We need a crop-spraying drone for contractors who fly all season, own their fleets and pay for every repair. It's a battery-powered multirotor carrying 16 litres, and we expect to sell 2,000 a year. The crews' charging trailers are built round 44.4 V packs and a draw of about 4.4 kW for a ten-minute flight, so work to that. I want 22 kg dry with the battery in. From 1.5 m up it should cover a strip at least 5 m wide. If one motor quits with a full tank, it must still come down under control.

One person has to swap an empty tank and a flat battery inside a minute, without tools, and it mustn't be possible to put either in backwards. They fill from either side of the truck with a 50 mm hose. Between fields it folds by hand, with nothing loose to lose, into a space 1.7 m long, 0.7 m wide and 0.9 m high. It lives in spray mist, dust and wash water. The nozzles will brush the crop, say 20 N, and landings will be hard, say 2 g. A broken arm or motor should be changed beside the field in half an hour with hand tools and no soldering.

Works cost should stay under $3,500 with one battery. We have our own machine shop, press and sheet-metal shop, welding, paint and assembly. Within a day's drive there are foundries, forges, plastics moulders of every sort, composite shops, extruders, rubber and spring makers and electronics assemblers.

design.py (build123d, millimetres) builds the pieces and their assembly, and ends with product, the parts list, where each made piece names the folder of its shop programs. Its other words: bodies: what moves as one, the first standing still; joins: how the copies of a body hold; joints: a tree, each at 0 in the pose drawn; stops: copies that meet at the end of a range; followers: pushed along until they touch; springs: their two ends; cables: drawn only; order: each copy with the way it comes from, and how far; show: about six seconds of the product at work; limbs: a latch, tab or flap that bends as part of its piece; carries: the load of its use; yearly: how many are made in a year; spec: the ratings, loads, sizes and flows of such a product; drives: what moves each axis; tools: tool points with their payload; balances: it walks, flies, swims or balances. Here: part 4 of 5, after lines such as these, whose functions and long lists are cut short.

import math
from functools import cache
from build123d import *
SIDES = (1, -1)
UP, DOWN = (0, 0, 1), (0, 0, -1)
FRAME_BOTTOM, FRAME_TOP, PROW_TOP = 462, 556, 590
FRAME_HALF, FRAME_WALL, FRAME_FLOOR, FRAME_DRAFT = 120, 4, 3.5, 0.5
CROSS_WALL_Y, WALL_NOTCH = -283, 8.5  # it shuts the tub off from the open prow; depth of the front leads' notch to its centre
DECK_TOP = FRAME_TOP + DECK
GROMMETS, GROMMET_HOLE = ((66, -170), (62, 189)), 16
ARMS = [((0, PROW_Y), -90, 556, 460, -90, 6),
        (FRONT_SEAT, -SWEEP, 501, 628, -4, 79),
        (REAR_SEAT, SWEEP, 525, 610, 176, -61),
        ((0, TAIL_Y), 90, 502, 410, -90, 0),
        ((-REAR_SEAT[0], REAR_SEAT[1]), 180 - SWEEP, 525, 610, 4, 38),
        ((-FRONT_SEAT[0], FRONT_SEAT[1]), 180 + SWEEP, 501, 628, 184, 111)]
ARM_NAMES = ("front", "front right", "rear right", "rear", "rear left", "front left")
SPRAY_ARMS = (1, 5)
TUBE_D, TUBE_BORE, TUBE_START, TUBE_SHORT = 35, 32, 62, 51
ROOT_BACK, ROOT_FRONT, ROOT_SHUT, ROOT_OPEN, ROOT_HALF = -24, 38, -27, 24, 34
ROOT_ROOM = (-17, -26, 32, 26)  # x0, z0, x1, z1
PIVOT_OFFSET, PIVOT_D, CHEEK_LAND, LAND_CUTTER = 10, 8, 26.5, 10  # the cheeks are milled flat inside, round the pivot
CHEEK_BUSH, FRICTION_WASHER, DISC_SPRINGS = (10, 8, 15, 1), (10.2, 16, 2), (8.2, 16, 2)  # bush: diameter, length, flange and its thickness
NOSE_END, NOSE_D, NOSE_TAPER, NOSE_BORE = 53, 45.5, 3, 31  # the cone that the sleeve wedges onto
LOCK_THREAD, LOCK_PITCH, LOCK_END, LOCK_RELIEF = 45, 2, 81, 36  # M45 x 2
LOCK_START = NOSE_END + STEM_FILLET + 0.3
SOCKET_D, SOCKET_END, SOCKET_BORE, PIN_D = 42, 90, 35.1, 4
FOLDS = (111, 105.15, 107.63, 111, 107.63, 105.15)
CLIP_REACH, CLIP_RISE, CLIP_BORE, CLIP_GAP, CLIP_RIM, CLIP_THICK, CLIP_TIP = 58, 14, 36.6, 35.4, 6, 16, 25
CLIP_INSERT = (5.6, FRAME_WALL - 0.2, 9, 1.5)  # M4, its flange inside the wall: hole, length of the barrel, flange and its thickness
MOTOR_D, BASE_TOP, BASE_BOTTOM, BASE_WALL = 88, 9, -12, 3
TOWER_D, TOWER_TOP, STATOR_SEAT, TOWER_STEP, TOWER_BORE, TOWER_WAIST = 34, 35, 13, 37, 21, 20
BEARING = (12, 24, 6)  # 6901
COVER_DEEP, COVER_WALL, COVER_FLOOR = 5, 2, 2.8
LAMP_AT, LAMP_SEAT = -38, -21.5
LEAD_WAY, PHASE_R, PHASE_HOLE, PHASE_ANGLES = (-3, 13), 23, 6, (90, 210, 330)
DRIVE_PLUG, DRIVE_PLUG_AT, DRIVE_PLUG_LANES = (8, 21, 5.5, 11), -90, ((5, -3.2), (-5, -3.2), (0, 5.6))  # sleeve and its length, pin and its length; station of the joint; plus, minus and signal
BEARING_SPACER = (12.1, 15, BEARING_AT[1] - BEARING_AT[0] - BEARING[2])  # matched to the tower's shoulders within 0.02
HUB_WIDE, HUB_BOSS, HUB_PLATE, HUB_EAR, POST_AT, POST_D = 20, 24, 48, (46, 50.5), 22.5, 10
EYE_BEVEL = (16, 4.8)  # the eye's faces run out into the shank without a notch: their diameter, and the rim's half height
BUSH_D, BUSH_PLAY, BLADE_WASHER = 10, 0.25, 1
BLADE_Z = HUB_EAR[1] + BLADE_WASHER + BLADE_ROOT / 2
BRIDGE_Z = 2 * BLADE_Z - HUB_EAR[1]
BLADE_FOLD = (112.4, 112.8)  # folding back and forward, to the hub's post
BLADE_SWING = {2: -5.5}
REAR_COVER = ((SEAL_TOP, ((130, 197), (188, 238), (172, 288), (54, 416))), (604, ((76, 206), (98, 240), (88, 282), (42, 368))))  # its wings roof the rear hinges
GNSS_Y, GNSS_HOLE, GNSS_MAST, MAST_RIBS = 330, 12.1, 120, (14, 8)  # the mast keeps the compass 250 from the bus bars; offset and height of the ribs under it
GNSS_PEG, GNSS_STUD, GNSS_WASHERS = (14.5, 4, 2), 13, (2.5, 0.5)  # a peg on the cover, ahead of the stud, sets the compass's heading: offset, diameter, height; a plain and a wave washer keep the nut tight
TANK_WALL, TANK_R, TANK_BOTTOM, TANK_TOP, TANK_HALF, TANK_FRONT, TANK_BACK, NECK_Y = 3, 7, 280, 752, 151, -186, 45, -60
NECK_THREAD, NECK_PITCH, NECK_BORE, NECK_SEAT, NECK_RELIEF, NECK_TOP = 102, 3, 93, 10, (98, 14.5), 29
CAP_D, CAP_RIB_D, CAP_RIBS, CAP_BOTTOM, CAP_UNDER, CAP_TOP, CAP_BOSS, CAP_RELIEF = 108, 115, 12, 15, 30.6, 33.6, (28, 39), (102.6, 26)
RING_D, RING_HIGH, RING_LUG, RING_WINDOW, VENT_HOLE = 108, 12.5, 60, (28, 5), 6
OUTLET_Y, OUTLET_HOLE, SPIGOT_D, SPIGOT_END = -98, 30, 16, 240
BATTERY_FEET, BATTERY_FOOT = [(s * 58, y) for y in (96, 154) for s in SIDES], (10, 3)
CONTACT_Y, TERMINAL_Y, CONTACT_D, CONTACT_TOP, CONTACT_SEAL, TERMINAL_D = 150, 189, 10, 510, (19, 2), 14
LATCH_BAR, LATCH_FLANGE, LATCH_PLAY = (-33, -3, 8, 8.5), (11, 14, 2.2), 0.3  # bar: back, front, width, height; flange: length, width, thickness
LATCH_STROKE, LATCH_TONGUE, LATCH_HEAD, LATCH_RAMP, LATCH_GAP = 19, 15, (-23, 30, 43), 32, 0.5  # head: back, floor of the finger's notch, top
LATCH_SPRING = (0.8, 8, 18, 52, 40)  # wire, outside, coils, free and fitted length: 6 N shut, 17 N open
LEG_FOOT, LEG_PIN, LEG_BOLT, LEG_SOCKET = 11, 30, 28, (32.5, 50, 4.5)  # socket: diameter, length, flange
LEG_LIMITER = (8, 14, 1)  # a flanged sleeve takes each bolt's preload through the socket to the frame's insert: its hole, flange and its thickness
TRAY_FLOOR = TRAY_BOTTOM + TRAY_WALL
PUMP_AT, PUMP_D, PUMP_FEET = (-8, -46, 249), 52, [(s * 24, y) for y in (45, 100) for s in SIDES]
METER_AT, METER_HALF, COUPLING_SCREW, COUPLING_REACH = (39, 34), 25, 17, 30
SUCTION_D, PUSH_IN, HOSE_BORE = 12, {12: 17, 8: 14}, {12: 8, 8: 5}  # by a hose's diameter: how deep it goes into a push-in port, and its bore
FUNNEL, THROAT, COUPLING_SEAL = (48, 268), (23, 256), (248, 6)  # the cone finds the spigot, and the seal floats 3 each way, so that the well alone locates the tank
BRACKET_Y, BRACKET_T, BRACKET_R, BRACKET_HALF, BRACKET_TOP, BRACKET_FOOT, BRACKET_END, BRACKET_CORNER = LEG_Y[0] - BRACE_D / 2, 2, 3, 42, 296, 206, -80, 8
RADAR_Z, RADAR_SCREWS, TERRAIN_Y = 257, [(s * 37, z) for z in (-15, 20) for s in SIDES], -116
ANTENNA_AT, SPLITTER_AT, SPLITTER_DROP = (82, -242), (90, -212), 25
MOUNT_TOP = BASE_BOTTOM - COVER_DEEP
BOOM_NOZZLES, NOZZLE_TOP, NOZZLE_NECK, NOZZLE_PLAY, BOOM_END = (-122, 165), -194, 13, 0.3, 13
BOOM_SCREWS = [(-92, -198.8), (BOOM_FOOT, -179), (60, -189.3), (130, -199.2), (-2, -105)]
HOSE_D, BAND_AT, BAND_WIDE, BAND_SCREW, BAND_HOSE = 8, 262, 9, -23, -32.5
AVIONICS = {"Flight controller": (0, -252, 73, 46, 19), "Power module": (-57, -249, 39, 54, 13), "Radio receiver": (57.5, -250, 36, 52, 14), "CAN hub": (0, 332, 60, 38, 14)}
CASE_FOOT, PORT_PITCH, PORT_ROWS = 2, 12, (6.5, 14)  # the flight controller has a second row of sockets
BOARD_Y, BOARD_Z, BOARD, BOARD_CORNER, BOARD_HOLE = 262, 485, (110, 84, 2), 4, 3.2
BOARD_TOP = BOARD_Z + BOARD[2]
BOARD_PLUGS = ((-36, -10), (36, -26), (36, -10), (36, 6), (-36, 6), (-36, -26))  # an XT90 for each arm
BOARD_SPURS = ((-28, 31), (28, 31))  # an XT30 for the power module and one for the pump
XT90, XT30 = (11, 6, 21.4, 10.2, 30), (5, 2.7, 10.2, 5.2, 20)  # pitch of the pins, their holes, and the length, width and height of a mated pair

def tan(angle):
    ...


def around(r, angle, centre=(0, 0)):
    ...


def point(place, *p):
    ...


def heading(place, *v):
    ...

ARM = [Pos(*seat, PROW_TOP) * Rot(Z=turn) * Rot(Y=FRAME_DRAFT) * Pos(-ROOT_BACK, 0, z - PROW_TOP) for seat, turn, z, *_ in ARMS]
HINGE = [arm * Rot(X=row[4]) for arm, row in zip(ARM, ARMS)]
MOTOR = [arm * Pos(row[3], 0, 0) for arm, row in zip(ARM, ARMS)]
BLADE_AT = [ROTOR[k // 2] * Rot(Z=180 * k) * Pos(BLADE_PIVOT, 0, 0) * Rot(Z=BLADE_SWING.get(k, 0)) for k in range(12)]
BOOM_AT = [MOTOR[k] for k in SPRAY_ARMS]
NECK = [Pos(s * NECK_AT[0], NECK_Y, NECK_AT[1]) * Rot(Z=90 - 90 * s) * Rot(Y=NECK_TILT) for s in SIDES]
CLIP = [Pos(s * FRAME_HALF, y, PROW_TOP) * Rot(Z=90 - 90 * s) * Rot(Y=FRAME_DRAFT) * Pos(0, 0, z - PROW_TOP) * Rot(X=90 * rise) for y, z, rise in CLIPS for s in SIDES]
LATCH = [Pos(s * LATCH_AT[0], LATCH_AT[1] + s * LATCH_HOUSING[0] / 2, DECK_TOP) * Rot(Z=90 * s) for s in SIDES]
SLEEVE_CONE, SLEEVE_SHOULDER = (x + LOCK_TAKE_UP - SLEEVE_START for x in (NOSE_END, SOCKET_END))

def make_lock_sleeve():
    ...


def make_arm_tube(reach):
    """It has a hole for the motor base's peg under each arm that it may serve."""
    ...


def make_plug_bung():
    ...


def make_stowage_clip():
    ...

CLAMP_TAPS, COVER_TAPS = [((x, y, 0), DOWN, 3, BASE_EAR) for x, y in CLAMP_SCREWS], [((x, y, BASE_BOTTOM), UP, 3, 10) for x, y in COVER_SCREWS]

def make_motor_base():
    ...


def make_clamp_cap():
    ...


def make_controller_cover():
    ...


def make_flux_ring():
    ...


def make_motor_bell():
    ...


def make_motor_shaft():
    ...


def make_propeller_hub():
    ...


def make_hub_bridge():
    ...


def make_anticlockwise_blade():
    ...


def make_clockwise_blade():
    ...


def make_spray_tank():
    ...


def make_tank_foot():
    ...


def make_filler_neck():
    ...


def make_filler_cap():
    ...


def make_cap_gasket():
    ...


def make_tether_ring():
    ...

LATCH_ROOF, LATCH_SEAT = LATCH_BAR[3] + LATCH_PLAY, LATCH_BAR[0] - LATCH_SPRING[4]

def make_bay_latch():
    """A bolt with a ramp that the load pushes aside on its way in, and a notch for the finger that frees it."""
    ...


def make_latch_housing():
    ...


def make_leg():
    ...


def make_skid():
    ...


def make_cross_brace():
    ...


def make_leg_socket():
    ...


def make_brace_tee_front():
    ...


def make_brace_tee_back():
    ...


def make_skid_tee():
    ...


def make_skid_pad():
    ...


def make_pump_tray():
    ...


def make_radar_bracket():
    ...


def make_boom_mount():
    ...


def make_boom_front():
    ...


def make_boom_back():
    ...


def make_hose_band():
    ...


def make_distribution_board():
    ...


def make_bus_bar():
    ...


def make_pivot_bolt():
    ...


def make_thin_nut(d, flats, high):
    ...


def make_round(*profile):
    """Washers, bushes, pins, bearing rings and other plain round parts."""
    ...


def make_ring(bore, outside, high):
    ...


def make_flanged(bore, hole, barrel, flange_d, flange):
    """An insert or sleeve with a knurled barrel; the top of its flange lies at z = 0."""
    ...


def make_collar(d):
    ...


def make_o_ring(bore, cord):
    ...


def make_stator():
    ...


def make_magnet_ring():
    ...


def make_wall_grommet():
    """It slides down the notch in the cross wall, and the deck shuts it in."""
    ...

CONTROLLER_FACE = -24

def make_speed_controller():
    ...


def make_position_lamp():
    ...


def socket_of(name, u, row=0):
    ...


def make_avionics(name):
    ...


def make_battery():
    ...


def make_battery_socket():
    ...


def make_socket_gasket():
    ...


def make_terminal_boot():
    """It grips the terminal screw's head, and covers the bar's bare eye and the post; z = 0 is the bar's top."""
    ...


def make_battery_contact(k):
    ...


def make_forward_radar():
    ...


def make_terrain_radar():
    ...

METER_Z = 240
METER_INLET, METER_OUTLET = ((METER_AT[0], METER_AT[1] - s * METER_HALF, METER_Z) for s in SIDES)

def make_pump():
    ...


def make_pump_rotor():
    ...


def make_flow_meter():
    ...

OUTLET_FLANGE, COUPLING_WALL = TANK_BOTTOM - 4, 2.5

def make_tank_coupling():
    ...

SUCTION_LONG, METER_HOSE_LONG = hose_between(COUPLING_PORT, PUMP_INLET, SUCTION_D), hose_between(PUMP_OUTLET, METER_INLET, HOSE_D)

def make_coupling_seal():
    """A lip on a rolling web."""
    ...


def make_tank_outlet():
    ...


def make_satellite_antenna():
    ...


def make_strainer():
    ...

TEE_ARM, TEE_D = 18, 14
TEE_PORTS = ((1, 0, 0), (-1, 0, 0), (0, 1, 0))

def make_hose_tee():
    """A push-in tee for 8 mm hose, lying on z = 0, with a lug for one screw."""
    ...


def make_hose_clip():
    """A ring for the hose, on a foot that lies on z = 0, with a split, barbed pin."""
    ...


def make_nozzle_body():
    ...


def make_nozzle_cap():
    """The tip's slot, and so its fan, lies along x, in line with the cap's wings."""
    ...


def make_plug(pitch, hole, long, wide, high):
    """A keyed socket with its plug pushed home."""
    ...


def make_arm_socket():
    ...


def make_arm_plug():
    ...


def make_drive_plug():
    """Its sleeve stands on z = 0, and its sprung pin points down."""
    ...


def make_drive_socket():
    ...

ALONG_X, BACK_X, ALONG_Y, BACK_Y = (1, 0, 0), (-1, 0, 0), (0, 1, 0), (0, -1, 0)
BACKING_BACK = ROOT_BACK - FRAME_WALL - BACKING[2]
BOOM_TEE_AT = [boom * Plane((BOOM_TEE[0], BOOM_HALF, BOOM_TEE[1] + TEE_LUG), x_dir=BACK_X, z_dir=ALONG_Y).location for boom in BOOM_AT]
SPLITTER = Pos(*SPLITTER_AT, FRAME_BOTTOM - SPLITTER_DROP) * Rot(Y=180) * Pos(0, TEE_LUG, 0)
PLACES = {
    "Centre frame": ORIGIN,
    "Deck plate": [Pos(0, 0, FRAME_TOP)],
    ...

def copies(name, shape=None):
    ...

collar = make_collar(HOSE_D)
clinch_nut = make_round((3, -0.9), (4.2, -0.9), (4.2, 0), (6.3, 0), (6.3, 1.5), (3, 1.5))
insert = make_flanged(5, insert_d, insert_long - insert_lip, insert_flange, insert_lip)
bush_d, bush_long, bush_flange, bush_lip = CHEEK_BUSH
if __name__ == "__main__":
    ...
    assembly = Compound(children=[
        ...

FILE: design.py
        *copies("Cheek bush", make_round((PIVOT_D + 0.05, -bush_lip), (bush_flange, -bush_lip), (bush_flange, 0), (bush_d - 0.04, 0), (bush_d - 0.04, bush_long - bush_lip), (PIVOT_D + 0.05, bush_long - bush_lip))),  # Cheek bush
        *copies("Pivot friction washer", make_ring(*FRICTION_WASHER)),  # Pivot friction washer
        *copies("Pivot disc springs", make_ring(*DISC_SPRINGS)),  # Pivot disc springs
        *copies("Pivot bolt", make_pivot_bolt()),  # Pivot bolt
        *copies("Pivot nut"),  # Pivot nut
        *copies("Sleeve O-ring", make_o_ring(TUBE_D, 2)),  # Sleeve O-ring
        *copies("Lock sleeve", make_lock_sleeve()),  # Lock sleeve
        *copies("Front arm tube", make_arm_tube(ARMS[0][3])),  # Front arm tube
        *copies("Short arm tube", make_arm_tube(ARMS[3][3])),  # Short arm tube
        *copies("Long arm tube", make_arm_tube(ARMS[1][3])),  # Long arm tube
        *copies("Middle arm tube", make_arm_tube(ARMS[2][3])),  # Middle arm tube
        *copies("Tube pin", make_round((0, 0), (3.2, 0), (PIN_D, 0.4), (PIN_D, 39.6), (3.2, 40), (0, 40))),  # Tube pin
        *copies("Stowage clip", make_stowage_clip()),  # Stowage clip
        *copies("Clip bolt"),  # Clip bolt
        *copies("Clip nut", make_flanged(4, *CLIP_INSERT)),  # Clip nut
        *copies("Plug bung", make_plug_bung()),  # Plug bung
        *copies("Drive power socket", make_drive_socket()),  # Drive power socket
        *copies("Drive power plug", make_drive_plug()),  # Drive power plug
        *copies("Drive signal socket", make_drive_socket()),  # Drive signal socket
        *copies("Drive signal plug", make_drive_plug()),  # Drive signal plug
        *copies("Motor base", make_motor_base()),  # Motor base
        *copies("Clamp cap", make_clamp_cap()),  # Clamp cap
        *copies("Clamp screw, thread lock"),  # Clamp screw, thread lock
        *copies("Speed controller", make_speed_controller()),  # Speed controller
        *copies("Controller cover", make_controller_cover()),  # Controller cover
        *copies("Controller screw"),  # Controller screw
        *copies("Position lamp", make_position_lamp()),  # Position lamp
        *copies("Motor stator", make_stator()),  # Motor stator
        *copies("Bearing outer ring", make_ring(15.9, *BEARING[1:])),  # Bearing outer ring
        *copies("Bearing inner ring", make_ring(BEARING[0], 15.8, BEARING[2])),  # Bearing inner ring
        *copies("Bearing spacer", make_ring(*BEARING_SPACER)),  # Bearing spacer
        *copies("Motor bell", make_motor_bell()),  # Motor bell
        *copies("Flux ring", make_flux_ring()),  # Flux ring
        *copies("Rotor magnets", make_magnet_ring()),  # Rotor magnets
        *copies("Motor shaft", make_motor_shaft()),  # Motor shaft
        *copies("Shaft washer", make_ring(5.3, 15, 1.2)),  # Shaft washer
        *copies("Shaft screw, thread lock"),  # Shaft screw, thread lock
        *copies("Propeller hub", make_propeller_hub()),  # Propeller hub
        *copies("Hub screw, thread lock"),  # Hub screw, thread lock
        *copies("Hub bridge", make_hub_bridge()),  # Hub bridge
        *copies("Bridge screw, thread lock"),  # Bridge screw, thread lock
        *copies("Blade bolt, thread lock"),  # Blade bolt, thread lock
        *copies("Blade bush", make_ring(5.1, BUSH_D, BRIDGE_Z - HUB_EAR[1])),  # Blade bush
        *copies("Blade wave spring", make_ring(BUSH_D + 0.4, EYE_BEVEL[0], BLADE_WASHER)),  # Blade wave spring
        *copies("Blade friction washer", make_ring(BUSH_D + 0.2, HUB_WIDE, BLADE_WASHER)),  # Blade friction washer
        *copies("Anticlockwise propeller blade", make_anticlockwise_blade()),  # Anticlockwise propeller blade
        *copies("Clockwise propeller blade", make_clockwise_blade()),  # Clockwise propeller blade
        *copies("Leg socket", make_leg_socket()),  # Leg socket
        *copies("Socket limiter", make_flanged(5.3, LEG_LIMITER[0], LEG_SOCKET[2], *LEG_LIMITER[1:])),  # Socket limiter
        *copies("Socket bolt"),  # Socket bolt
        *copies("Socket nut", insert),  # Socket nut
        *copies("Leg", make_leg()),  # Leg
        *copies("Skid", make_skid()),  # Skid
        *copies("Skid pad", make_skid_pad()),  # Skid pad
        *copies("Cross brace", make_cross_brace()),  # Cross brace
        *copies("Brace tee front", make_brace_tee_front()),  # Brace tee front
        *copies("Brace tee back", make_brace_tee_back()),  # Brace tee back
        *copies("Skid tee", make_skid_tee()),  # Skid tee
        *copies("Tee screw"),  # Tee screw
        *copies("Lug screw"),  # Lug screw
        *copies("Brace bolt"),  # Brace bolt
        *copies("Brace nut"),  # Brace nut
        *copies("Gear bolt"),  # Gear bolt
        *copies("Gear nut"),  # Gear nut
        *copies("Skid bolt"),  # Skid bolt
        *copies("Skid nut"),  # Skid nut
        *copies("Pump tray", make_pump_tray()),  # Pump tray
        *copies("Tray bolt"),  # Tray bolt
        *copies("Tray nut"),  # Tray nut
        *copies("Pump", make_pump()),  # Pump
        *copies("Pump rotor", make_pump_rotor()),  # Pump rotor
        *copies("Flow meter", make_flow_meter()),  # Flow meter
        *copies("Tank coupling", make_tank_coupling()),  # Tank coupling
        *copies("Coupling seal", make_coupling_seal()),  # Coupling seal
        *copies("Coupling collar", make_collar(SUCTION_D)),  # Coupling collar
        *copies("Pump inlet collar", make_collar(SUCTION_D)),  # Pump inlet collar
        *copies("Pump outlet collar", collar),  # Pump outlet collar
        *copies("Meter collar", collar),  # Meter collar
        *copies("Suction hose", make_ring(HOSE_BORE[SUCTION_D], SUCTION_D + 0.1, SUCTION_LONG)),  # Suction hose
        *copies("Meter hose", make_ring(HOSE_BORE[HOSE_D], HOSE_D + 0.1, METER_HOSE_LONG)),  # Meter hose
        *copies("Pump screw"),  # Pump screw
        *copies("Radar bracket", make_radar_bracket()),  # Radar bracket
        *copies("Forward radar", make_forward_radar()),  # Forward radar
        *copies("Radar screw"),  # Radar screw
        *copies("Radar nut", clinch_nut),  # Radar nut
        *copies("Terrain radar", make_terrain_radar()),  # Terrain radar
        *copies("Case nut", clinch_nut),  # Case nut
        *copies("Case screw"),  # Case screw
        *copies("Flight controller", make_avionics("Flight controller")),  # Flight controller
        *copies("Power module", make_avionics("Power module")),  # Power module
        *copies("Radio receiver", make_avionics("Radio receiver")),  # Radio receiver
        *copies("CAN hub", make_avionics("CAN hub")),  # CAN hub
        *copies("Satellite antenna", make_satellite_antenna()),  # Satellite antenna
        *copies("Satellite antenna washer", make_ring(13, 24, GNSS_WASHERS[0])),  # Satellite antenna washer
        *copies("Satellite antenna wave washer", make_ring(13, 24, GNSS_WASHERS[1])),  # Satellite antenna wave washer
        *copies("Satellite antenna nut", make_thin_nut(12, 18, 6)),  # Satellite antenna nut
        *copies("Radio antenna", make_round((0, 9), (6.35, 9), (6.35, 0), (11, 0), (11, -24), (9, -25), (9, -34), (11, -35), (11, -62), (9, -64), (7, -156), (4, -159), (0, -159))),  # Radio antenna
        *copies("Radio antenna nut", make_thin_nut(6.35, 8, 2)),  # Radio antenna nut
        *copies("Grommet", make_round((12, -2), (20, -2), (20, 0), (GROMMET_HOLE, 0), (GROMMET_HOLE, FRAME_FLOOR), (17.6, FRAME_FLOOR), (15, FRAME_FLOOR + 2), (12, FRAME_FLOOR + 2))),  # Grommet
        *copies("Wall grommet", make_wall_grommet()),  # Wall grommet
        *copies("Distribution board", make_distribution_board()),  # Distribution board
        *copies("Bus bar", make_bus_bar()),  # Bus bar
        *copies("Terminal screw"),  # Terminal screw
        *copies("Terminal boot", make_terminal_boot()),  # Terminal boot
        *copies("Board screw"),  # Board screw
        *copies("Arm socket", make_arm_socket()),  # Arm socket
        *copies("Arm plug", make_arm_plug()),  # Arm plug
        *copies("Spur plug", make_plug(*XT30)),  # Spur plug
        *copies("Battery", make_battery()),  # Battery
        *copies("Battery socket", make_battery_socket()),  # Battery socket
        *copies("Battery contact", make_battery_contact(0)),  # Battery contact
        *copies("Battery return contact", make_battery_contact(1)),  # Battery return contact
        *copies("Battery socket gasket", make_socket_gasket()),  # Battery socket gasket
        *copies("Contact seal", make_ring(CONTACT_D, *CONTACT_SEAL)),  # Contact seal
        *copies("Battery socket screw"),  # Battery socket screw
        *copies("Battery foot", make_round((0, -BATTERY_FOOT[1]), (8.4, -BATTERY_FOOT[1]), (BATTERY_FOOT[0], 0), (0, 0))),  # Battery foot
        *copies("Latch housing", make_latch_housing()),  # Latch housing
        *copies("Bay latch", make_bay_latch()),  # Bay latch
        *copies("Latch spring", make_ring(LATCH_SPRING[1] - 2 * LATCH_SPRING[0], LATCH_SPRING[1], LATCH_SPRING[4])),  # Latch spring
        *copies("Latch bolt"),  # Latch bolt
        *copies("Spray tank", make_spray_tank()),  # Spray tank
        *copies("Tank foot", make_tank_foot()),  # Tank foot
        *copies("Outlet boss", make_round((24, OUTLET_FLANGE), (44, OUTLET_FLANGE), (44, TANK_BOTTOM), (OUTLET_HOLE - 0.2, TANK_BOTTOM), (OUTLET_HOLE - 0.2, TANK_BOTTOM + 5), (24, TANK_BOTTOM + 5))),  # Outlet boss
        *copies("Tank outlet", make_tank_outlet()),  # Tank outlet
        *copies("Filler neck", make_filler_neck()),  # Filler neck
        *copies("Strainer", make_strainer()),  # Strainer
        *copies("Tether ring", make_tether_ring()),  # Tether ring
        *copies("Ring screw"),  # Ring screw
        *copies("Ring nut"),  # Ring nut
        *copies("Filler cap", make_filler_cap()),  # Filler cap
        *copies("Cap gasket", make_cap_gasket()),  # Cap gasket
        *copies("Cap vent", make_round((2, -6), (5.5, -6), (8, -3.6), (8, -3), (VENT_HOLE + 0.3, -3), (VENT_HOLE + 0.3, 0), (14, 0), (13, 2.5), (2, 2.5))),  # Cap vent
        *copies("Boom mount", make_boom_mount()),  # Boom mount
        *copies("Boom front", make_boom_front()),  # Boom front
        *copies("Boom back", make_boom_back()),  # Boom back
        *copies("Boom screw"),  # Boom screw
        *copies("Boom bolt"),  # Boom bolt
        *copies("Boom nut"),  # Boom nut
        *copies("Nozzle body", make_nozzle_body()),  # Nozzle body
        *copies("Nozzle cap", make_nozzle_cap()),  # Nozzle cap
        *copies("Nozzle collar", collar),  # Nozzle collar
        *copies("Hose tee", make_hose_tee()),  # Hose tee
        *copies("Tee collar", collar),  # Tee collar
        *copies("Hose tee screw"),  # Hose tee screw
        *copies("Hose clip", make_hose_clip()),  # Hose clip
        *copies("Splitter spacer", make_ring(3.2, 7, SPLITTER_DROP)),  # Splitter spacer
        *copies("Splitter bolt"),  # Splitter bolt
        *copies("Splitter nut"),  # Splitter nut
        *copies("Hose band", make_hose_band()),  # Hose band
        *copies("Band screw"),  # Band screw
        *copies("Band nut"),  # Band nut
    ])


def names(piece, which=None):
    return [f"{piece}-{k + 1}" for k in (range(len(PLACES[piece])) if which is None else which)]


def share(piece, k, among):
    """The numbers of the copies that belong to the k-th of several like sub-assemblies."""
    count = len(PLACES[piece]) // among
    return range(k * count, (k + 1) * count)


def of(pieces, k, among):
    return [name for piece in pieces for name in names(piece, share(piece, k, among))]


def tidy(v):
    return [round(c, 4) + 0.0 for c in v]


def put(piece, way=UP, travel=30, which=None, then=None):
    """Steps that bring copies in along a direction of their own; `then` is the rest of the way out, in the product's frame."""
    steps = {}
    for k in range(len(PLACES[piece])) if which is None else which:
        out = Vector(heading(PLACES[piece][k], *way))
        move = {"path": [tidy(out * travel), *map(list, then)]} if then else {"from": tidy(out), "travel": travel}
        steps.setdefault(str(move), {"put": [], **move})["put"].append(f"{piece}-{k + 1}")
    return list(steps.values())


def unit(copies_, way, travel):
    return [{"put": copies_, "from": tidy(way), "travel": travel}]


def aside(name, steps, way, travel):
    """A sub-assembly that is built on the bench and then fitted."""
    return [{"group": name, "steps": steps}, {"put": ["@" + name], "from": tidy(way), "travel": travel}]


def first(*copies_):
    return [{"put": list(copies_)}]


TUBES = ("Front arm tube-1", "Long arm tube-1", "Middle arm tube-1", "Short arm tube-1", "Middle arm tube-2", "Long arm tube-2")
BLADES = [f"{'Clockwise' if k // 2 % 2 else 'Anticlockwise'} propeller blade-{k // 4 * 2 + k % 2 + 1}" for k in range(12)]
BLADE_NAMES = [f"{name} blade {letter}" for name in ARM_NAMES for letter in "AB"]
SIDE_NAMES, LATCH_NAMES = ("right", "left"), ("battery latch", "tank latch")
OUT_OF_TUB = [(0, 0, 160)]
UNSCREWED = 2700


def root_steps(k):
    def mine(piece, way=UP, travel=30, then=None):
        return put(piece, way, travel, share(piece, k, 6), then)

    lower, upper = share("Cheek bush", k, 6)
    open_side = [tidy(Vector(heading(HINGE[k], *ALONG_Y)) * 60)]
    return [*aside(f"{ARM_NAMES[k]} backing", [*first(f"Backing plate-{k + 1}"), *mine("Backing nut", UP, 10)], heading(ARM[k], *UP), 130), *mine("Root dowel", UP, 15), *mine("Arm root", ALONG_X),
            *mine("Root screw, thread lock", UP, 22, open_side), *mine("Arm grommet", DOWN, 18, OUT_OF_TUB),
            *put("Cheek bush", DOWN, 15, [lower]), *put("Cheek bush", DOWN, 9, [upper], open_side), *mine("Pivot friction washer", UP, 5, open_side)]


def arm_steps(k):
    def mine(piece, way=UP, travel=30):
        return put(piece, way, travel, share(piece, k, 6))

    outward = heading(ARM[k], *ALONG_X)
    bench = [*first(f"Arm knuckle-{k + 1}"), *mine("Pivot bush"), *unit([TUBES[k]], outward, 50), *mine("Tube pin", UP, 50)]
    return [*aside(f"{ARM_NAMES[k]} arm", bench, heading(HINGE[k], *ALONG_Y), 70), *mine("Pivot disc springs", UP, 15), *mine("Pivot bolt", UP, 80), *mine("Pivot nut", UP, 15),
            *aside(f"{ARM_NAMES[k]} sleeve", [*first(f"Lock sleeve-{k + 1}"), *mine("Sleeve O-ring", UP, 10)], outward, 560)]


def latch_steps(k):
    inside = [*first(f"Latch housing-{k + 1}"), *put("Bay latch", BACK_X, LATCH_STROKE - 0.5, [k], [(0, 0, -50)]), *unit([f"Latch spring-{k + 1}"], DOWN, 15)]
    return aside(LATCH_NAMES[k], inside, UP, 250)


def lead_ends(k):
    """The halves of the k-th drive's three plugs: those on the arm's lead, and those on the drive's."""
    plus, minus = share("Drive power plug", k, 6)
    return ([f"Drive power socket-{plus + 1}", f"Drive power plug-{minus + 1}", f"Drive signal socket-{k + 1}"],
            [f"Drive power plug-{plus + 1}", f"Drive power socket-{minus + 1}", f"Drive signal plug-{k + 1}"])


def lead_steps(k):
    """The arm's lead is drawn out from the tub, slim plugs first, and plugged to the drive and the board."""
    outward, (on_arm, on_drive) = heading(ARM[k], *ALONG_X), lead_ends(k)
    plugs = [*first(f"Plug bung-{k + 1}"), *unit(on_arm, heading(ARM[k], *BACK_X), 40), *unit(on_drive, outward, 30)]
    return [*aside(f"{ARM_NAMES[k]} plugs", plugs, outward, 70), *put("Arm plug", UP, 120, [k])]


def drive_steps(k):
    def mine(piece, way=UP, travel=30):
        return put(piece, way, travel, share(piece, k, 6))

    up, down, n = heading(MOTOR[k], *UP), heading(MOTOR[k], *DOWN), k + 1
    bell = [*first(f"Motor bell-{n}"), *mine("Motor shaft", UP, 45), *mine("Flux ring", DOWN, 35), *mine("Rotor magnets", DOWN, 35)]
    motor = [*first(f"Motor base-{n}"), *unit([f"Bearing outer ring-{2 * n - 1}", f"Bearing inner ring-{2 * n - 1}"], down, 40), *mine("Bearing spacer"),
             *unit([f"Bearing outer ring-{2 * n}", f"Bearing inner ring-{2 * n}"], up, 20), *mine("Motor stator"), *mine("Speed controller", DOWN), *aside(f"{ARM_NAMES[k]} bell", bell, up, 40), *mine("Shaft washer"), *mine("Shaft screw, thread lock", UP, 40),
             *aside(f"{ARM_NAMES[k]} drive cover", [*first(f"Controller cover-{n}"), *mine("Position lamp", DOWN, 15)], down, 20), *mine("Controller screw")]
    propeller = [*first(f"Propeller hub-{n}"), *mine("Blade bush"), *mine("Blade wave spring"), *unit(BLADES[2 * k:2 * k + 2], up, 30),
                 *mine("Blade friction washer"), *mine("Hub bridge"), *mine("Bridge screw, thread lock"), *mine("Blade bolt, thread lock")]
    return [*aside(f"{ARM_NAMES[k]} drive", motor, down, 90), *mine("Clamp cap", UP, 60), *mine("Clamp screw, thread lock", UP, 50), *aside(f"{ARM_NAMES[k]} propeller", propeller, up, 30), *mine("Hub screw, thread lock")]


def boom_steps(k):
    def mine(piece, way=UP, travel=30):
        return put(piece, way, travel, share(piece, k, 2))

    side, screws = heading(BOOM_AT[k], *ALONG_Y), share("Boom screw", k, 2)
    bench = [*first(f"Boom back-{k + 1}"), *(step for j in (2 * k, 2 * k + 1) for step in unit(of(("Nozzle body", "Nozzle cap", "Nozzle collar"), j, 4), side, 35)),
             *mine("Boom front", ALONG_Y), *put("Boom screw", which=screws[:len(BOOM_SCREWS)]), *unit(of(("Hose tee", "Tee collar"), k, 3), side, 20), *mine("Hose tee screw"), *mine("Hose clip")]
    return [*mine("Boom mount", DOWN), *put("Boom screw", UP, 50, screws[len(BOOM_SCREWS):]), *aside(f"{SIDE_NAMES[k]} boom", bench, heading(BOOM_AT[k], *DOWN), 50), *mine("Boom bolt", UP, 45), *mine("Boom nut")]


def neck_steps(k):
    def mine(piece, way=UP, travel=30):
        return put(piece, way, travel, [k])

    cap = [*first(f"Filler cap-{k + 1}"), *mine("Cap gasket", DOWN), *mine("Cap vent")]
    return [*mine("Filler neck"), *mine("Tether ring", UP, 40), *mine("Ring screw"), *mine("Ring nut"), *mine("Strainer", UP, 90), *aside(f"{SIDE_NAMES[k]} cap", cap, heading(NECK[k], *UP), 30)]


# Coupling, pump and meter are pushed onto their two hoses on the bench, and go into the tray as one
PUMP_LINE = [*first("Pump-1", "Pump rotor-1", "Pump inlet collar-1", "Pump outlet collar-1"), *unit(["Suction hose-1"], BACK_Y, 30), *unit(["Tank coupling-1", "Coupling seal-1", "Coupling collar-1"], BACK_Y, 30),
             *unit(["Meter hose-1"], ALONG_Y, 30), *unit(["Flow meter-1", *names("Meter collar")], ALONG_Y, 30)]

ORDER = [
    *first("Centre frame-1"), *put("Deck insert"), *put("Socket nut", UP, 140), *put("Clip nut", UP, 9, then=OUT_OF_TUB), *put("Grommet", DOWN), *put("Wall grommet"), *put("Battery foot", DOWN, 110), *(step for k in range(6) for step in root_steps(k)),
    *put("Stowage clip", ALONG_X), *put("Clip bolt", UP, 90),
    *put("Leg socket", DOWN), *put("Socket limiter", UP, 70), *put("Socket bolt", UP, 70), *put("Radio antenna", DOWN), *put("Radio antenna nut", UP, 140),
    *put("Splitter spacer"), *unit(of(("Hose tee", "Tee collar"), 2, 3), DOWN, 30), *put("Splitter bolt", UP, 50), *put("Splitter nut", UP, 140),
    *unit(["Battery socket-1", "Battery contact-1", "Battery return contact-1", "Battery socket gasket-1", *names("Contact seal")], DOWN, 70), *put("Battery socket screw"),
    *aside("distribution", [*first("Distribution board-1"), *put("Bus bar"), *put("Arm socket"), *put("Spur plug")], UP, 140), *put("Board screw", UP, 130), *put("Terminal screw", UP, 130), *put("Terminal boot", UP, 130),
    *put("Leg", DOWN, 70), *put("Gear bolt", UP, 50, range(4, 8)), *put("Gear nut", UP, 15, range(4, 8)),
    *unit(names("Brace tee back", [0]) + names("Brace tee front", [1]), ALONG_Y, 30), *put("Cross brace", BACK_Y, 40, [0]), *unit(names("Brace tee front", [0]) + names("Brace tee back", [1]), BACK_Y, 30),
    *aside("pump tray", [*first("Pump tray-1"), *aside("pump line", PUMP_LINE, UP, 70), *put("Pump screw")], ALONG_Y, 300),
    *unit(names("Brace tee front", [2]) + names("Brace tee back", [3]), BACK_Y, 30), *put("Cross brace", ALONG_Y, 40, [1]), *unit(names("Brace tee back", [2]) + names("Brace tee front", [3]), ALONG_Y, 30),
    *put("Gear bolt", UP, 50, range(4)), *put("Gear nut", UP, 15, range(4)), *put("Brace bolt", UP, 40), *put("Brace nut", UP, 15), *put("Lug screw"),
    *aside("radar bracket", [*first("Radar bracket-1"), *put("Radar nut"), *put("Terrain radar", DOWN), *put("Case screw", UP, 100, range(8, 10))], BACK_Y, 90),
    *put("Tray bolt", UP, 40), *(step for k in range(4) for step in put("Tray nut", UP, 11, [k], [(10 * SIDES[k % 2], 0, 0), (0, 0, 70)])), *put("Forward radar", BACK_Y), *put("Radar screw"),
    *put("Skid tee", BACK_Y, 30, range(0, 8, 2)), *(step for k, s in enumerate(SIDES) for step in put("Skid", (-s, 0, 0), 40, [k])), *put("Skid tee", BACK_Y, 30, range(1, 8, 2)),
    *put("Tee screw"), *put("Skid bolt", UP, 45), *put("Skid nut", UP, 15), *put("Skid pad", DOWN, 70),
    *(step for k in range(6) for step in arm_steps(k)),
    *put("Hose band", UP, 330), *put("Band screw"), *put("Band nut", UP, 15),
    *(step for k in range(6) for step in lead_steps(k) + drive_steps(k)), *(step for k in range(2) for step in boom_steps(k)),
    *put("Nose fairing", BACK_Y, 175, then=[(0, 0, 200)]), *put("Fairing bolt", UP, 90), *put("Fairing nut", UP, 10, then=OUT_OF_TUB),
    *aside("deck", [*first("Deck plate-1"), *put("Deck nut"), *put("Case nut"), *put("Edge trim"), *put("Well gasket", DOWN)], UP, 80), *put("Deck screw"), *put("Nose gasket", UP, 80), *put("Rear gasket"),
    *(step for name in AVIONICS for step in put(name)), *put("Case screw", which=range(8)),
    *aside("nose cover", [*first("Nose cover-1"), *put("Nose insert")], UP, 100), *put("Nose screw"),
    *aside("rear cover", [*first("Rear cover-1"), *put("Satellite antenna"), *(step for part in ("washer", "wave washer", "nut") for step in put(f"Satellite antenna {part}", UP, 60))], UP, 60),
    *put("Cover screw", UP, 110),
    *aside("tank", [*first("Spray tank-1"), *put("Tank foot", DOWN), *put("Outlet boss", DOWN), *put("Tank outlet", DOWN, 70), *neck_steps(0), *neck_steps(1)], UP, 440), *put("Battery", UP, 340),
    *latch_steps(0), *latch_steps(1), *put("Latch bolt", UP, 250),
]

BODIES = {"frame": ["Centre frame-1"]}

for k, name in enumerate(ARM_NAMES):
    BODIES[f"{name} arm"] = [TUBES[k], *of(("Arm knuckle", "Pivot bush", "Tube pin", "Motor base", "Clamp cap", "Clamp screw, thread lock", "Speed controller", "Controller cover",
                                           "Controller screw", "Position lamp", "Motor stator", "Bearing outer ring", "Plug bung"), k, 6), *sum(lead_ends(k), [])]
    BODIES[f"{name} sleeve"] = of(("Lock sleeve", "Sleeve O-ring"), k, 6)
    BODIES[f"{name} rotor"] = of(("Bearing inner ring", "Bearing spacer", "Motor bell", "Flux ring", "Rotor magnets", "Motor shaft", "Shaft washer", "Shaft screw, thread lock", "Propeller hub", "Hub screw, thread lock", "Hub bridge",
                                  "Bridge screw, thread lock", "Blade bolt, thread lock", "Blade bush", "Blade wave spring", "Blade friction washer"), k, 6)
for k, arm in enumerate(SPRAY_ARMS):
    BODIES[f"{ARM_NAMES[arm]} arm"] += [*of(("Boom mount", "Boom front", "Boom back", "Boom screw", "Boom bolt", "Boom nut", "Nozzle body", "Nozzle cap", "Nozzle collar", "Hose tee screw",
                                             "Hose clip", "Hose band", "Band screw", "Band nut"), k, 2), *of(("Hose tee", "Tee collar"), k, 3)]
BODIES |= {name: [blade] for name, blade in zip(BLADE_NAMES, BLADES)}
BODIES |= {"tank": of(("Spray tank", "Tank foot", "Outlet boss", "Tank outlet", "Filler neck", "Strainer", "Tether ring", "Ring screw", "Ring nut"), 0, 1), "battery": ["Battery-1"], "pump shaft": ["Pump rotor-1"]}
BODIES |= {f"{name} cap": of(("Filler cap", "Cap gasket", "Cap vent"), k, 2) for k, name in enumerate(SIDE_NAMES)}
BODIES |= {name: of(["Bay latch"], k, 2) for k, name in enumerate(LATCH_NAMES)}


def pairs(a, b, how):
    """Joins each copy of a to its share of the copies of b."""
    a, b = (names(piece) if isinstance(piece, str) else piece for piece in (a, b))
    count = max(len(a), len(b))
    return [[a[k * len(a) // count], b[k * len(b) // count], how] for k in range(count)]


JOINS = [
    *pairs(TUBES, "Arm knuckle", "glue"), *pairs("Tube pin", "Arm knuckle", "glue"), *pairs("Pivot bush", "Arm knuckle", "press"), *pairs("Clamp cap", TUBES, "clamp"), *pairs("Motor base", TUBES, "clamp"),
    *pairs("Motor stator", "Motor base", "glue"), *pairs("Speed controller", "Motor base", "glue"), *pairs("Position lamp", "Controller cover", "glue"),
    *pairs("Bearing outer ring", "Motor base", "press"), *pairs("Bearing inner ring", "Motor shaft", "press"),  # light fits against shoulders, with retaining compound
    *pairs("Motor shaft", "Motor bell", "press"), *pairs("Flux ring", "Motor bell", "glue"), *pairs("Rotor magnets", "Flux ring", "glue"),
    *pairs("Arm grommet", "Backing plate", "press"), *pairs("Deck nut", "Deck plate", "press"), *pairs("Backing nut", "Backing plate", "press"), *pairs("Radar nut", "Radar bracket", "press"),
    *pairs("Case nut", "Deck plate", "press"), *pairs("Nose insert", "Nose cover", "press"), *pairs("Deck insert", "Centre frame", "press"), *pairs("Socket nut", "Centre frame", "press"),  # the inserts are set hot
    *pairs("Clip nut", "Centre frame", "press"), *pairs("Socket limiter", "Leg socket", "press"), *pairs("Terminal boot", "Terminal screw", "press"),
    *pairs("Plug bung", TUBES, "press"), *(join for k in range(6) for join in pairs(lead_ends(k)[0], [f"Plug bung-{k + 1}"], "press") + pairs(*lead_ends(k), "press")), *pairs("Arm plug", "Arm socket", "press"),
    *pairs("Suction hose", ["Tank coupling-1", "Pump-1"], "press"), *pairs("Meter hose", ["Pump-1", "Flow meter-1"], "press"),  # gripped by the ports' collets
    *pairs("Edge trim", "Deck plate", "press"), *pairs("Arm socket", "Distribution board", "solder"), *pairs("Spur plug", "Distribution board", "solder"), *pairs("Bus bar", "Distribution board", "solder"),
    *pairs("Nose gasket", "Deck plate", "glue"), *pairs("Rear gasket", "Deck plate", "glue"), *pairs("Well gasket", "Deck plate", "glue"), *pairs("Battery foot", "Centre frame", "glue"),  # self-adhesive
    *pairs("Brace tee front", "Cross brace", "clamp"), *pairs("Brace tee back", "Cross brace", "clamp"), *pairs("Skid tee", "Leg", "clamp"), *pairs("Skid pad", "Skid", "press"),
    *pairs("Filler neck", "Spray tank", "weld"), *pairs("Outlet boss", "Spray tank", "weld"), *pairs("Tank foot", "Spray tank", "weld"),  # spin-welded
    *pairs("Tether ring", "Filler neck", "clamp"), *pairs("Strainer", "Filler neck", "rests"),
    *pairs("Cap gasket", "Filler cap", "press"), *pairs("Cap vent", "Filler cap", "press"),  # rubber, pushed in behind a recess's edge and a barb
    *pairs("Hose band", [TUBES[k] for k in SPRAY_ARMS], "clamp"), *pairs("Hose clip", "Boom front", "snap"),
]


def axis_of(place, *way):
    return {"at": tidy(place.position), "axis": tidy(heading(place, *way))}


def stowed(k):
    """The hub turned across its arm. A side arm's blades point away from the body; those of the front and rear arms, which fold down, lie back along them."""
    turn, way = (ARMS[k][1] + 90 - ARMS[k][5]) % 360, -1 if k % 3 else 1
    return {f"{ARM_NAMES[k]} rotor": turn, BLADE_NAMES[2 * k]: 90 * way - BLADE_SWING.get(2 * k, 0), BLADE_NAMES[2 * k + 1]: -90 * way}


def before_folding(k):
    """The arms fold with their blades stowed; of the side arms, the rear pair first."""
    moves = {f"{ARM_NAMES[k]} sleeve": UNSCREWED} | stowed(k)
    if k in SPRAY_ARMS:
        behind = 2 if k == 1 else 4
        moves = before_folding(behind) | {f"{ARM_NAMES[behind]} fold": FOLDS[behind]} | moves
    return moves


STOWED_IN = {1: 3, 2: 1, 4: 2, 5: 4}  # the clip that takes each side arm
JOINTS, STOPS = [], []
for k, name in enumerate(ARM_NAMES):
    JOINTS += [{"name": f"{name} fold", "type": "hinge", "on": "frame", "moves": f"{name} arm", **axis_of(HINGE[k] * Pos(0, PIVOT_OFFSET, 0), *UP), "range": [0, FOLDS[k]],
                "after": before_folding(k), "holds_by": [f"Pivot friction washer-{k + 1}", f"Arm knuckle-{k + 1}"]},
               {"name": f"{name} sleeve", "type": "screw", "on": f"{name} arm", "moves": f"{name} sleeve", **axis_of(ARM[k] * Pos(NOSE_END, 0, 0), *ALONG_X), "pitch": LOCK_PITCH,
                "range": [0, 2 * UNSCREWED], "comes_out": True, "holds_by": [f"Sleeve O-ring-{k + 1}", TUBES[k]]},
               {"name": f"{name} rotor", "type": "hinge", "on": f"{name} arm", "moves": f"{name} rotor", **axis_of(MOTOR[k] * Pos(0, 0, 20), *UP)}]
    STOPS.append({"joint": f"{name} fold", "at": FOLDS[k], "between": [TUBES[k], f"Stowage clip-{STOWED_IN[k]}"] if k in STOWED_IN else [f"Arm knuckle-{k + 1}", f"Arm root-{k + 1}"]})
LIMBS, FOLLOWERS = [], []
for k, clip in STOWED_IN.items():
    jaw, root = f"{ARM_NAMES[k]} clip jaw", around(CLIP_BORE / 2 + CLIP_RIM / 2, 150, (CLIP_REACH, CLIP_RISE))
    LIMBS.append({"name": jaw, "of": f"Stowage clip-{clip}", "box": [[CLIP_REACH - CLIP_BORE, root[1], -CLIP_THICK], [CLIP_REACH + CLIP_TIP + 1, CLIP_RISE + CLIP_BORE, CLIP_THICK]],
                  **axis_of(CLIP[clip - 1] * Pos(*root), *UP), "range": [0, 7]})
    FOLLOWERS.append({"joint": jaw, "between": [f"Stowage clip-{clip}", TUBES[k]], "toward": -1})
for k, name in enumerate(BLADE_NAMES):
    ends = [s * fold - BLADE_SWING.get(k, 0) for s, fold in zip((-1, 1), BLADE_FOLD[::(-1) ** (k // 2)])]
    JOINTS.append({"name": name, "type": "hinge", "on": f"{ARM_NAMES[k // 2]} rotor", "moves": name, **axis_of(BLADE_AT[k] * Pos(0, 0, BLADE_Z), *UP),
                   "range": ends, "holds_by": [f"Blade wave spring-{k + 1}", BLADES[k]]})
    STOPS += [{"joint": name, "at": end, "between": [BLADES[k], f"Propeller hub-{k // 2 + 1}"]} for end in ends]
JOINTS += [{"name": "tank lift", "type": "slide", "on": "frame", "moves": "tank", "at": [0, NECK_Y, DECK_TOP], "axis": UP, "range": [0, 330], "comes_out": True, "after": {"tank latch": LATCH_STROKE}, "holds_by": "hand"},
           {"name": "battery lift", "type": "slide", "on": "frame", "moves": "battery", "at": [0, 118, DECK_TOP], "axis": UP, "range": [0, 120], "comes_out": True, "after": {"battery latch": LATCH_STROKE}, "holds_by": "hand"},
           {"name": "pump", "type": "hinge", "on": "frame", "moves": "pump shaft", "at": [PUMP_AT[0], PUMP_AT[1] + 70, PUMP_AT[2]], "axis": ALONG_Y}]
for k, name in enumerate(SIDE_NAMES):
    JOINTS.append({"name": f"{name} cap", "type": "screw", "on": "tank", "moves": f"{name} cap", **axis_of(NECK[k] * Pos(0, 0, CAP_RELIEF[1]), *UP), "pitch": NECK_PITCH, "range": [0, 1800], "comes_out": True})
SPRINGS = []
for k, name in enumerate(LATCH_NAMES):
    seat, bolt = (point(LATCH[k], x, 0, LATCH_ROOF / 2) for x in (LATCH_SEAT, LATCH_BAR[0]))
    JOINTS.append({"name": name, "type": "slide", "on": "frame", "moves": name, "at": tidy(bolt), "axis": tidy(heading(LATCH[k], *BACK_X)), "range": [0, LATCH_STROKE]})
    STOPS += [{"joint": name, "at": end, "between": [f"Bay latch-{k + 1}", f"Latch housing-{k + 1}"]} for end in (0, LATCH_STROKE)]
    SPRINGS.append({"copy": f"Latch spring-{k + 1}", "from": ["frame", tidy(seat)], "to": [name, tidy(bolt)]})


def on(body, place, *points):
    return [(body, Vector(point(place, *p))) for p in points]


def fixed(*points):
    return on("frame", Location(), *points)


def lead(d, finish, corners, radius=None):
    """A cable or hose along a row of corners, each rounded to the radius, or as widely as its neighbours allow."""
    radius = radius or 4 * d
    spots = [p for _, p in corners]
    ways = [(b - a).normalized() for a, b in zip(spots, spots[1:])]
    turn = [0, *(tan(a.get_angle(b) / 2) for a, b in zip(ways, ways[1:])), 0]
    room = [(b - a).length / max(s + t, 1e-6) for a, b, s, t in zip(spots, spots[1:], turn, turn[1:])]
    through = [(corners[0][0], spots[0], ways[0])]
    for k in range(1, len(spots) - 1):
        back = turn[k] * min(radius, room[k - 1], room[k])
        for way, s in ((ways[k - 1], -1), (ways[k], 1)):
            p = spots[k] + way * (s * back)
            if min((p - through[-1][1]).length, (p - spots[-1]).length) > 3:
                through.append((corners[k][0], p, way))
    through.append((corners[-1][0], spots[-1], ways[-1]))
    return {"d": d, "finish": finish, "through": [[body, tidy(p), tidy(way)] for body, p, way in through]}


def through_arm(k, side):
    """From inside the tub, round a bight that pays out the 29 mm that folding takes, past the pivot on a 15 radius, and along the tube to the drive's plugs."""
    arm, drop, z = f"{ARM_NAMES[k]} arm", math.copysign(BIGHT[2], 510 - ARMS[k][2]), ABREAST[side]
    near, far = (ROOT_BACK - x for x in BIGHT[:2])
    y = SIDES[side] * (1 if k < 4 else -1) * 4
    entry = 0 if k else NOTCH_Z - ARMS[0][2]
    return [*on("frame", ARM[k], (far, y, entry), (far, y, drop), (near, y, drop), (near, y, 0)), *on("frame", HINGE[k], (BACKING_BACK, -1, z), (ROOT_ROOM[0], -1.5, z)),
            *on(arm, HINGE[k], (0, PIVOT_OFFSET - WRAP, z), (110, PIVOT_OFFSET - WRAP, z)), *on(arm, MOTOR[k], *((DRIVE_PLUG_AT - DRIVE_PLUG[1] - x, 0, PLUG_HEIGHTS[side]) for x in (40, 0)))]


def pigtail(k, side):
    """From the drive's plugs, through the base's neck, to the speed controller."""
    tail = DRIVE_PLUG_AT + DRIVE_PLUG[1]
    return on(f"{ARM_NAMES[k]} arm", MOTOR[k], (tail, 0, PLUG_HEIGHTS[side]), (tail + 3, 0, PLUG_HEIGHTS[side]), (-TUBE_SHORT - 3, 0, LEAD_ENDS[side]), (CONTROLLER_FACE, 0, LEAD_ENDS[side]))


def from_plug(plug, x, y, z):
    return fixed((x, BOARD_Y + y, BOARD_TOP + plug[-1]), (x, BOARD_Y + y, z))


def channel(s, z, entry=None):
    """Forward along the right (1) or left (-1) cable channel."""
    return fixed((s * 68, 206, entry or z), (s * 90, 172, z), (s * 90, -142, z), (s * 60, -174, z))


def down_from(name, u, z, out=13, row=0):
    x, y, height = socket_of(name, u, row)
    y_down = y + math.copysign(out, -AVIONICS[name][1])
    return fixed((x, y, height), (x, y_down, height), (x, y_down, z))


def patch(a, b, y):
    """A lead that loops back from one case's socket to another's."""
    return fixed(a, (a[0], y, a[2]), (b[0], y, b[2]), b)


def tee_port(body, tee, port, *outs):
    mouth = Vector(TEE_PORTS[port]) * TEE_ARM + Vector(0, 0, TEE_D / 2)
    return on(body, tee, *(mouth + Vector(TEE_PORTS[port]) * out for out in (-PUSH_IN[HOSE_D], *(1 + out for out in outs))))


POWER, SIGNAL, HOSE = "black rubber", "grey plastic", "clear"
# An arm's flat twin lead, 4.4 x 9, and its signal lead lie abreast along the pivot in one braided sleeve
TWIN, WRAP, BIGHT, ABREAST, LEAD_ENDS = 4.4, 15, (28, 60, 36), (1.5, -4.6), (-3.5, 0.5)
PLUG_HEIGHTS = [z for _, z in DRIVE_PLUG_LANES[1:]]
FC, NOTCH_Z = "Flight controller", FRAME_TOP - WALL_NOTCH
POWER_WAYS = [[*channel(-1, 530), *fixed((1.5, -245, NOTCH_Z))], channel(1, 501, 544), [], fixed((10, 300, 544), (0, 310, 502)), [], channel(-1, 501, 544)]
SIGNAL_WAYS = [down_from(FC, -6, NOTCH_Z - 12, 12) + fixed((-4, -258, NOTCH_Z)), down_from(FC, 30, 501), down_from(FC, 18, 540) + channel(1, 540)[:0:-1] + fixed((78, 192, 525)),
               down_from(FC, 6, 516) + channel(1, 516)[::-1] + fixed((16, 225, 502), (4, 290, 502)), down_from(FC, -18, 543) + channel(-1, 543)[:0:-1] + fixed((-78, 192, 525)), down_from(FC, -30, 501)]
RADAR_WAY = fixed((120, -140, 246), (158, -152, 262), (84, -160, 405), (*GROMMETS[0], 440))
PUMP_BACK, REAR_GROMMET = PUMP_AT[1] + 113, GROMMETS[1]

# Supply rails
#   44.4 V, 100 A in hover and 410 A for seconds: battery, anti-spark socket (250 A, 500 A peak), two insulated 60 mm2 bus bars, distribution board.
#     Six 80 A speed controllers, each by an XT90, a 12 AWG pair and two 100 A bullet plugs in its arm's end (68 A at full thrust); each feeds its motor by three phase wires, and its lamp.
#     The pump (1.4 A) and the power module (1 A), each by an XT30 and a pair.
#   5 V, 3 A from the power module: flight controller, and through it the receiver.
#   12 V, 2 A from the power module, by the flight controller's two CAN leads: the forward radar and, chained to it, the terrain radar;
#     the CAN hub, which feeds the satellite antenna and, at 5 V, the flow meter and the level switch.
# Signals: a pulse-width lead from the flight controller to each speed controller, by a third plug in the arm's end, and one from the CAN hub to the pump.
# The two spurs have 5 A fuses that break 1500 A; the pack drives 1260 A at most into a short there. The main rail has none, so that it cannot blow in flight; the pack's own board guards it.
# The motors are sensorless and have no brakes. They stop on disarming; lifting the battery out isolates everything.
# Every lead is finished on the bench. An arm's three 8 mm plugs pass its grommets (13 and 14), hinge and motor base (13) one after another, beside the wires already there.
CABLES = [
    *(lead(TWIN, POWER, [*from_plug(XT90, *BOARD_PLUGS[k], 544), *POWER_WAYS[k], *through_arm(k, 0)], WRAP) for k in range(6)),
    *(lead(3, SIGNAL, [*SIGNAL_WAYS[k], *through_arm(k, 1)], WRAP) for k in range(6)),
    *(lead(d, finish, pigtail(k, side), WRAP) for k in range(6) for side, (d, finish) in enumerate(((TWIN, POWER), (3, SIGNAL)))),
    *(lead(5, "red rubber", on(f"{name} arm", motor, *((*around(PHASE_R, angle), z) for z in (BASE_TOP - BASE_WALL, STATOR_SEAT + 4))))
      for name, motor in zip(ARM_NAMES, MOTOR) for angle in PHASE_ANGLES),
    *(lead(1.6, SIGNAL, on(f"{name} arm", motor, (LAMP_AT, 0, MOUNT_TOP + COVER_FLOOR), (LAMP_AT, 0, -9), (-33, 8, -5), (CONTROLLER_FACE, 9, -3))) for name, motor in zip(ARM_NAMES, MOTOR)),
    lead(4, "red rubber", [*from_plug(XT30, *BOARD_SPURS[0], 530), *fixed((-60, 280, 530)), *channel(-1, 490), *fixed((-25, -204, 490), (-25, -204, 592), (-69, -204, 592), (-69, -204, DECK_TOP + PORT_ROWS[0]),
                           socket_of("Power module", -12))]),
    *(lead(2.5, finish, patch(socket_of("Power module", a), socket_of(FC, b, 1), y)) for finish, a, b, y in (("red rubber", 12, -30, -211), (POWER, 0, -18, -199))),
    *(lead(2, finish, patch(socket_of("Radio receiver", s), socket_of(FC, 30 - s, 1), -211 + s)) for finish, s in (("red rubber", 1), (SIGNAL, -1))),
    *(lead(2, POWER, [*down_from("Radio receiver", u, 0, out)[:2], *fixed((x, y, DECK_TOP + PORT_ROWS[0]), (x, y, 484), (s * ANTENNA_AT[0], ANTENNA_AT[1], 484), (s * ANTENNA_AT[0], ANTENNA_AT[1], FRAME_BOTTOM + 9))])
      for s, u, out, x, y in ((1, -12, 16.5, 30, -206), (-1, 12, 20, 24, -202.5))),
    lead(4, SIGNAL, [*down_from(FC, 6, 532, 21, 1), *channel(1, 532)[::-1], *fixed((24, 250, 532)), *down_from("CAN hub", 24, 532, 18)[::-1]]),
    lead(3, POWER, [*fixed((0, GNSS_Y, REAR_COVER[1][0] - GNSS_STUD), (0, GNSS_Y, 582)), *down_from("CAN hub", 0, 582)[::-1]]),
    *(lead(d, finish, [*start, *fixed((REAR_GROMMET[0] + aside_, REAR_GROMMET[1], z), (REAR_GROMMET[0] + aside_, REAR_GROMMET[1], 330), (x, 112, 312), (x, PUMP_BACK + 14, 296), (x, PUMP_BACK + 14, 262), (x, PUMP_BACK, 262))])
      for d, finish, start, aside_, z, x in ((4, POWER, from_plug(XT30, *BOARD_SPURS[1], 524) + fixed((58, 270, 524)), -3, 510, PUMP_AT[0]), (2, SIGNAL, down_from("CAN hub", -12, 551, 18), 0.2, 551, PUMP_AT[0] + 8))),
    lead(3, SIGNAL, [*down_from("CAN hub", 12, 538, 18), *fixed((REAR_GROMMET[0] + 3, REAR_GROMMET[1], 538), (REAR_GROMMET[0] + 3, REAR_GROMMET[1], 330), (METER_AT[0] + 8, 64, 268), (*METER_AT, 268), (*METER_AT, TRAY_FLOOR + 30))]),
    lead(2, SIGNAL, fixed((METER_AT[0], METER_AT[1] - 16, 250), (METER_AT[0], -10, 250), (METER_AT[0], OUTLET_Y, 250), (THROAT[0] / 2 + COUPLING_WALL, OUTLET_Y, 250))),
    lead(3, POWER, [*fixed((0, BRACKET_Y - 17, RADAR_Z - 44), (0, BRACKET_Y - 17, RADAR_Z - 56), (50, BRACKET_Y - 17, RADAR_Z - 52), (50, -156, 246)), *RADAR_WAY, *fixed((*GROMMETS[0], 490)),
                    *down_from(FC, 18, 508, 21, 1)[::-1]]),
    lead(3, POWER, fixed((34, TERRAIN_Y - 20, BRACKET_FOOT - 9), (48, TERRAIN_Y - 20, BRACKET_FOOT - 9), (56, -162, 215), (56, -161, RADAR_Z), (42, BRACKET_Y - 9.5, RADAR_Z))),
    # Spray line from the flow meter on: 8 mm hose, pushed home in every port
    lead(HOSE_D, HOSE, [*fixed((METER_AT[0], METER_OUTLET[1] - PUSH_IN[HOSE_D], METER_Z), (METER_AT[0], 83, METER_Z), (METER_AT[0], 83, 340), (89, 30, 385), (89, -130, 385)), *tee_port("frame", SPLITTER, 2, 16)[::-1]]),
]
for k, arm in enumerate(SPRAY_ARMS):
    body, reach, s = f"{ARM_NAMES[arm]} arm", ARMS[arm][3], SIDES[k]
    start = ([*tee_port("frame", SPLITTER, 1, 14), *fixed((180, -225, 391))] if s > 0 else [*tee_port("frame", SPLITTER, 0, 40), *fixed((-60, -215, 445), (-150, -250, 460))])
    CABLES.append(lead(HOSE_D, HOSE, [*start, *on(body, ARM[arm], (205, 0, BAND_HOSE), (300, 0, BAND_HOSE), (440, 15 * s, -22), (reach - 60, 14, -44)),
                                      *tee_port(body, BOOM_TEE_AT[k], 2, 18, 46)[::-1]], 300))
    for port, x in zip((0, 1), BOOM_NOZZLES):
        CABLES.append(lead(HOSE_D, HOSE, [*tee_port(body, BOOM_TEE_AT[k], port, 30), *on(body, BOOM_AT[k], (x - math.copysign(26, x), 4, -157), (x, 0, NOZZLE_TOP + 14), (x, 0, NOZZLE_TOP + 2), (x, 0, NOZZLE_TOP + 1.5 - PUSH_IN[HOSE_D]))], 60))
for name, neck in zip(SIDE_NAMES, NECK):
    CABLES.append(lead(2.5, POWER, [*on("tank", neck, (RING_LUG + 5, 2.8, 7), (80, 2, 16), (80, 0, 48)), *on(f"{name} cap", neck, (52, 0, 60), (22, 0, 41), (6.5, 0, CAP_BOSS[1] + 1.3))], 40))


def made(material, finish, **more):
    return {"material": material, "finish": finish, **more}


def bought(what, finish, grams, material=None, **more):
    return {"bought": what, "finish": finish, "grams": grams, **({"material": material} if material else {}), **more}


def thread(d, pitch, start, end, male=False):
    return {"male": male, "d": d, "pitch": pitch, "from": list(start), "to": list(end)}


def tapped(holes):
    return [thread(d, {3: 0.5, 4: 0.7, 5: 0.8, 6: 1}[d], at, Vector(at) + Vector(way) * deep) for at, way, d, deep in holes]


NYLON, CAST, ALLOY, BLACK, ANODISED = "PA6-GF30", "aluminium A380", "aluminium 6061-T6", "black plastic", "black anodised"
MADE = {
    "Centre frame": made(NYLON, BLACK), "Deck plate": made("aluminium 5052-H32", ANODISED), "Nose fairing": made(NYLON, BLACK),
    "Nose cover": made("PC-ABS", "#0088ae paint"), "Rear cover": made("PC-ABS", "#0088ae paint"),
    "Nose gasket": made("foam", "black rubber"), "Rear gasket": made("foam", "black rubber"), "Well gasket": made("foam", "black rubber"), "Plug bung": made("foam", "black rubber"),  # closed-cell EPDM
    "Arm root": made(CAST, "black paint"),
    "Backing plate": made("aluminium 5052-H32", "aluminium"), "Arm knuckle": made(CAST, "black paint", threads=[thread(LOCK_THREAD, LOCK_PITCH, (LOCK_END, 0, 0), (LOCK_START, 0, 0), True)]),
    # The sleeve is of PBT, which does not swell off its cone when wet. Its thread, like those of the tank's necks and caps, is cut after moulding
    "Lock sleeve": made("PBT-GF30", "#2a2a2e plastic", threads=[thread(LOCK_THREAD, LOCK_PITCH, (0, 0, SLEEVE_CONE), (0, 0, LOCK_RELIEF))]), "Stowage clip": made("PA6", BLACK),
    "Motor base": made(CAST, "black paint", threads=tapped(CLAMP_TAPS + COVER_TAPS)), "Clamp cap": made(CAST, "black paint"), "Controller cover": made(NYLON, BLACK),
    "Motor bell": made(ALLOY, ANODISED), "Flux ring": made("mild steel S235", "black paint"), "Motor shaft": made("stainless steel 420", "stainless steel"),
    "Propeller hub": made(CAST, "black paint"), "Hub bridge": made(CAST, "black paint"),
    "Anticlockwise propeller blade": made(NYLON, "#4a4a4e plastic"), "Clockwise propeller blade": made(NYLON, "#4a4a4e plastic"),
    "Leg socket": made(NYLON, BLACK), "Leg": made(ALLOY, ANODISED), "Skid": made(ALLOY, ANODISED), "Cross brace": made(ALLOY, ANODISED),
    "Brace tee front": made(NYLON, BLACK), "Brace tee back": made(NYLON, BLACK), "Skid tee": made(NYLON, BLACK), "Skid pad": made("rubber EPDM", "#2c2c2e rubber"),
    "Pump tray": made("PP", BLACK), "Radar bracket": made("aluminium 5052-H32", ANODISED), "Distribution board": made("FR4", "green plastic"), "Bus bar": made("copper", "orange paint"),
    "Bay latch": made("acetal (POM)", BLACK), "Latch housing": made(NYLON, BLACK), "Latch spring": made("stainless steel 304", "stainless steel"),
    "Spray tank": made("HDPE", "#dfe1e4 plastic"), "Tank foot": made("HDPE", "#dfe1e4 plastic"),
    "Filler neck": made("HDPE", "#dfe1e4 plastic", threads=[thread(NECK_THREAD, NECK_PITCH, (0, 0, NECK_TOP), (0, 0, NECK_RELIEF[1]), True)]), "Tether ring": made("PP", "#2a2a2e plastic"),
    "Filler cap": made("PP", "#2a2a2e plastic", threads=[thread(NECK_THREAD, NECK_PITCH, (0, 0, CAP_BOTTOM), (0, 0, CAP_RELIEF[1]))]), "Cap gasket": made("rubber FKM", "black rubber"),
    "Boom mount": made(NYLON, BLACK), "Boom front": made(NYLON, "#222428 plastic"), "Boom back": made(NYLON, "#222428 plastic"), "Hose band": made("PA6", BLACK),
}
MOTOR_SET = "frameless brushless outrunner motor 8120, 100 rpm/V, 44.4 V 3000 W, sensorless"
PUMP_SET = "diaphragm pump with brushless motor and controller, 44.4 V 60 W, 5 L/min, 0.35 MPa, IP67, 12 and 8 mm push-in ports"
SOCKET_SET = "anti-spark blind-mate battery socket with floating 10 mm contacts, 250 A, 500 A for 30 s, potted, with gasket and contact seals"
COUPLING_SET = "self-sealing tank coupling with guide cone, floating seal, level switch and 12 mm push-in port"
METER_SET = "turbine flow meter 0.3 to 6 L/min, 5 V, 8 mm push-in ports"
NOZZLE_SET, TEE_SET = "flat-fan spray nozzle 110-015 with screw cap, drip-stop valve and 8 mm push-in inlet", "push-in hose tee 8 mm"
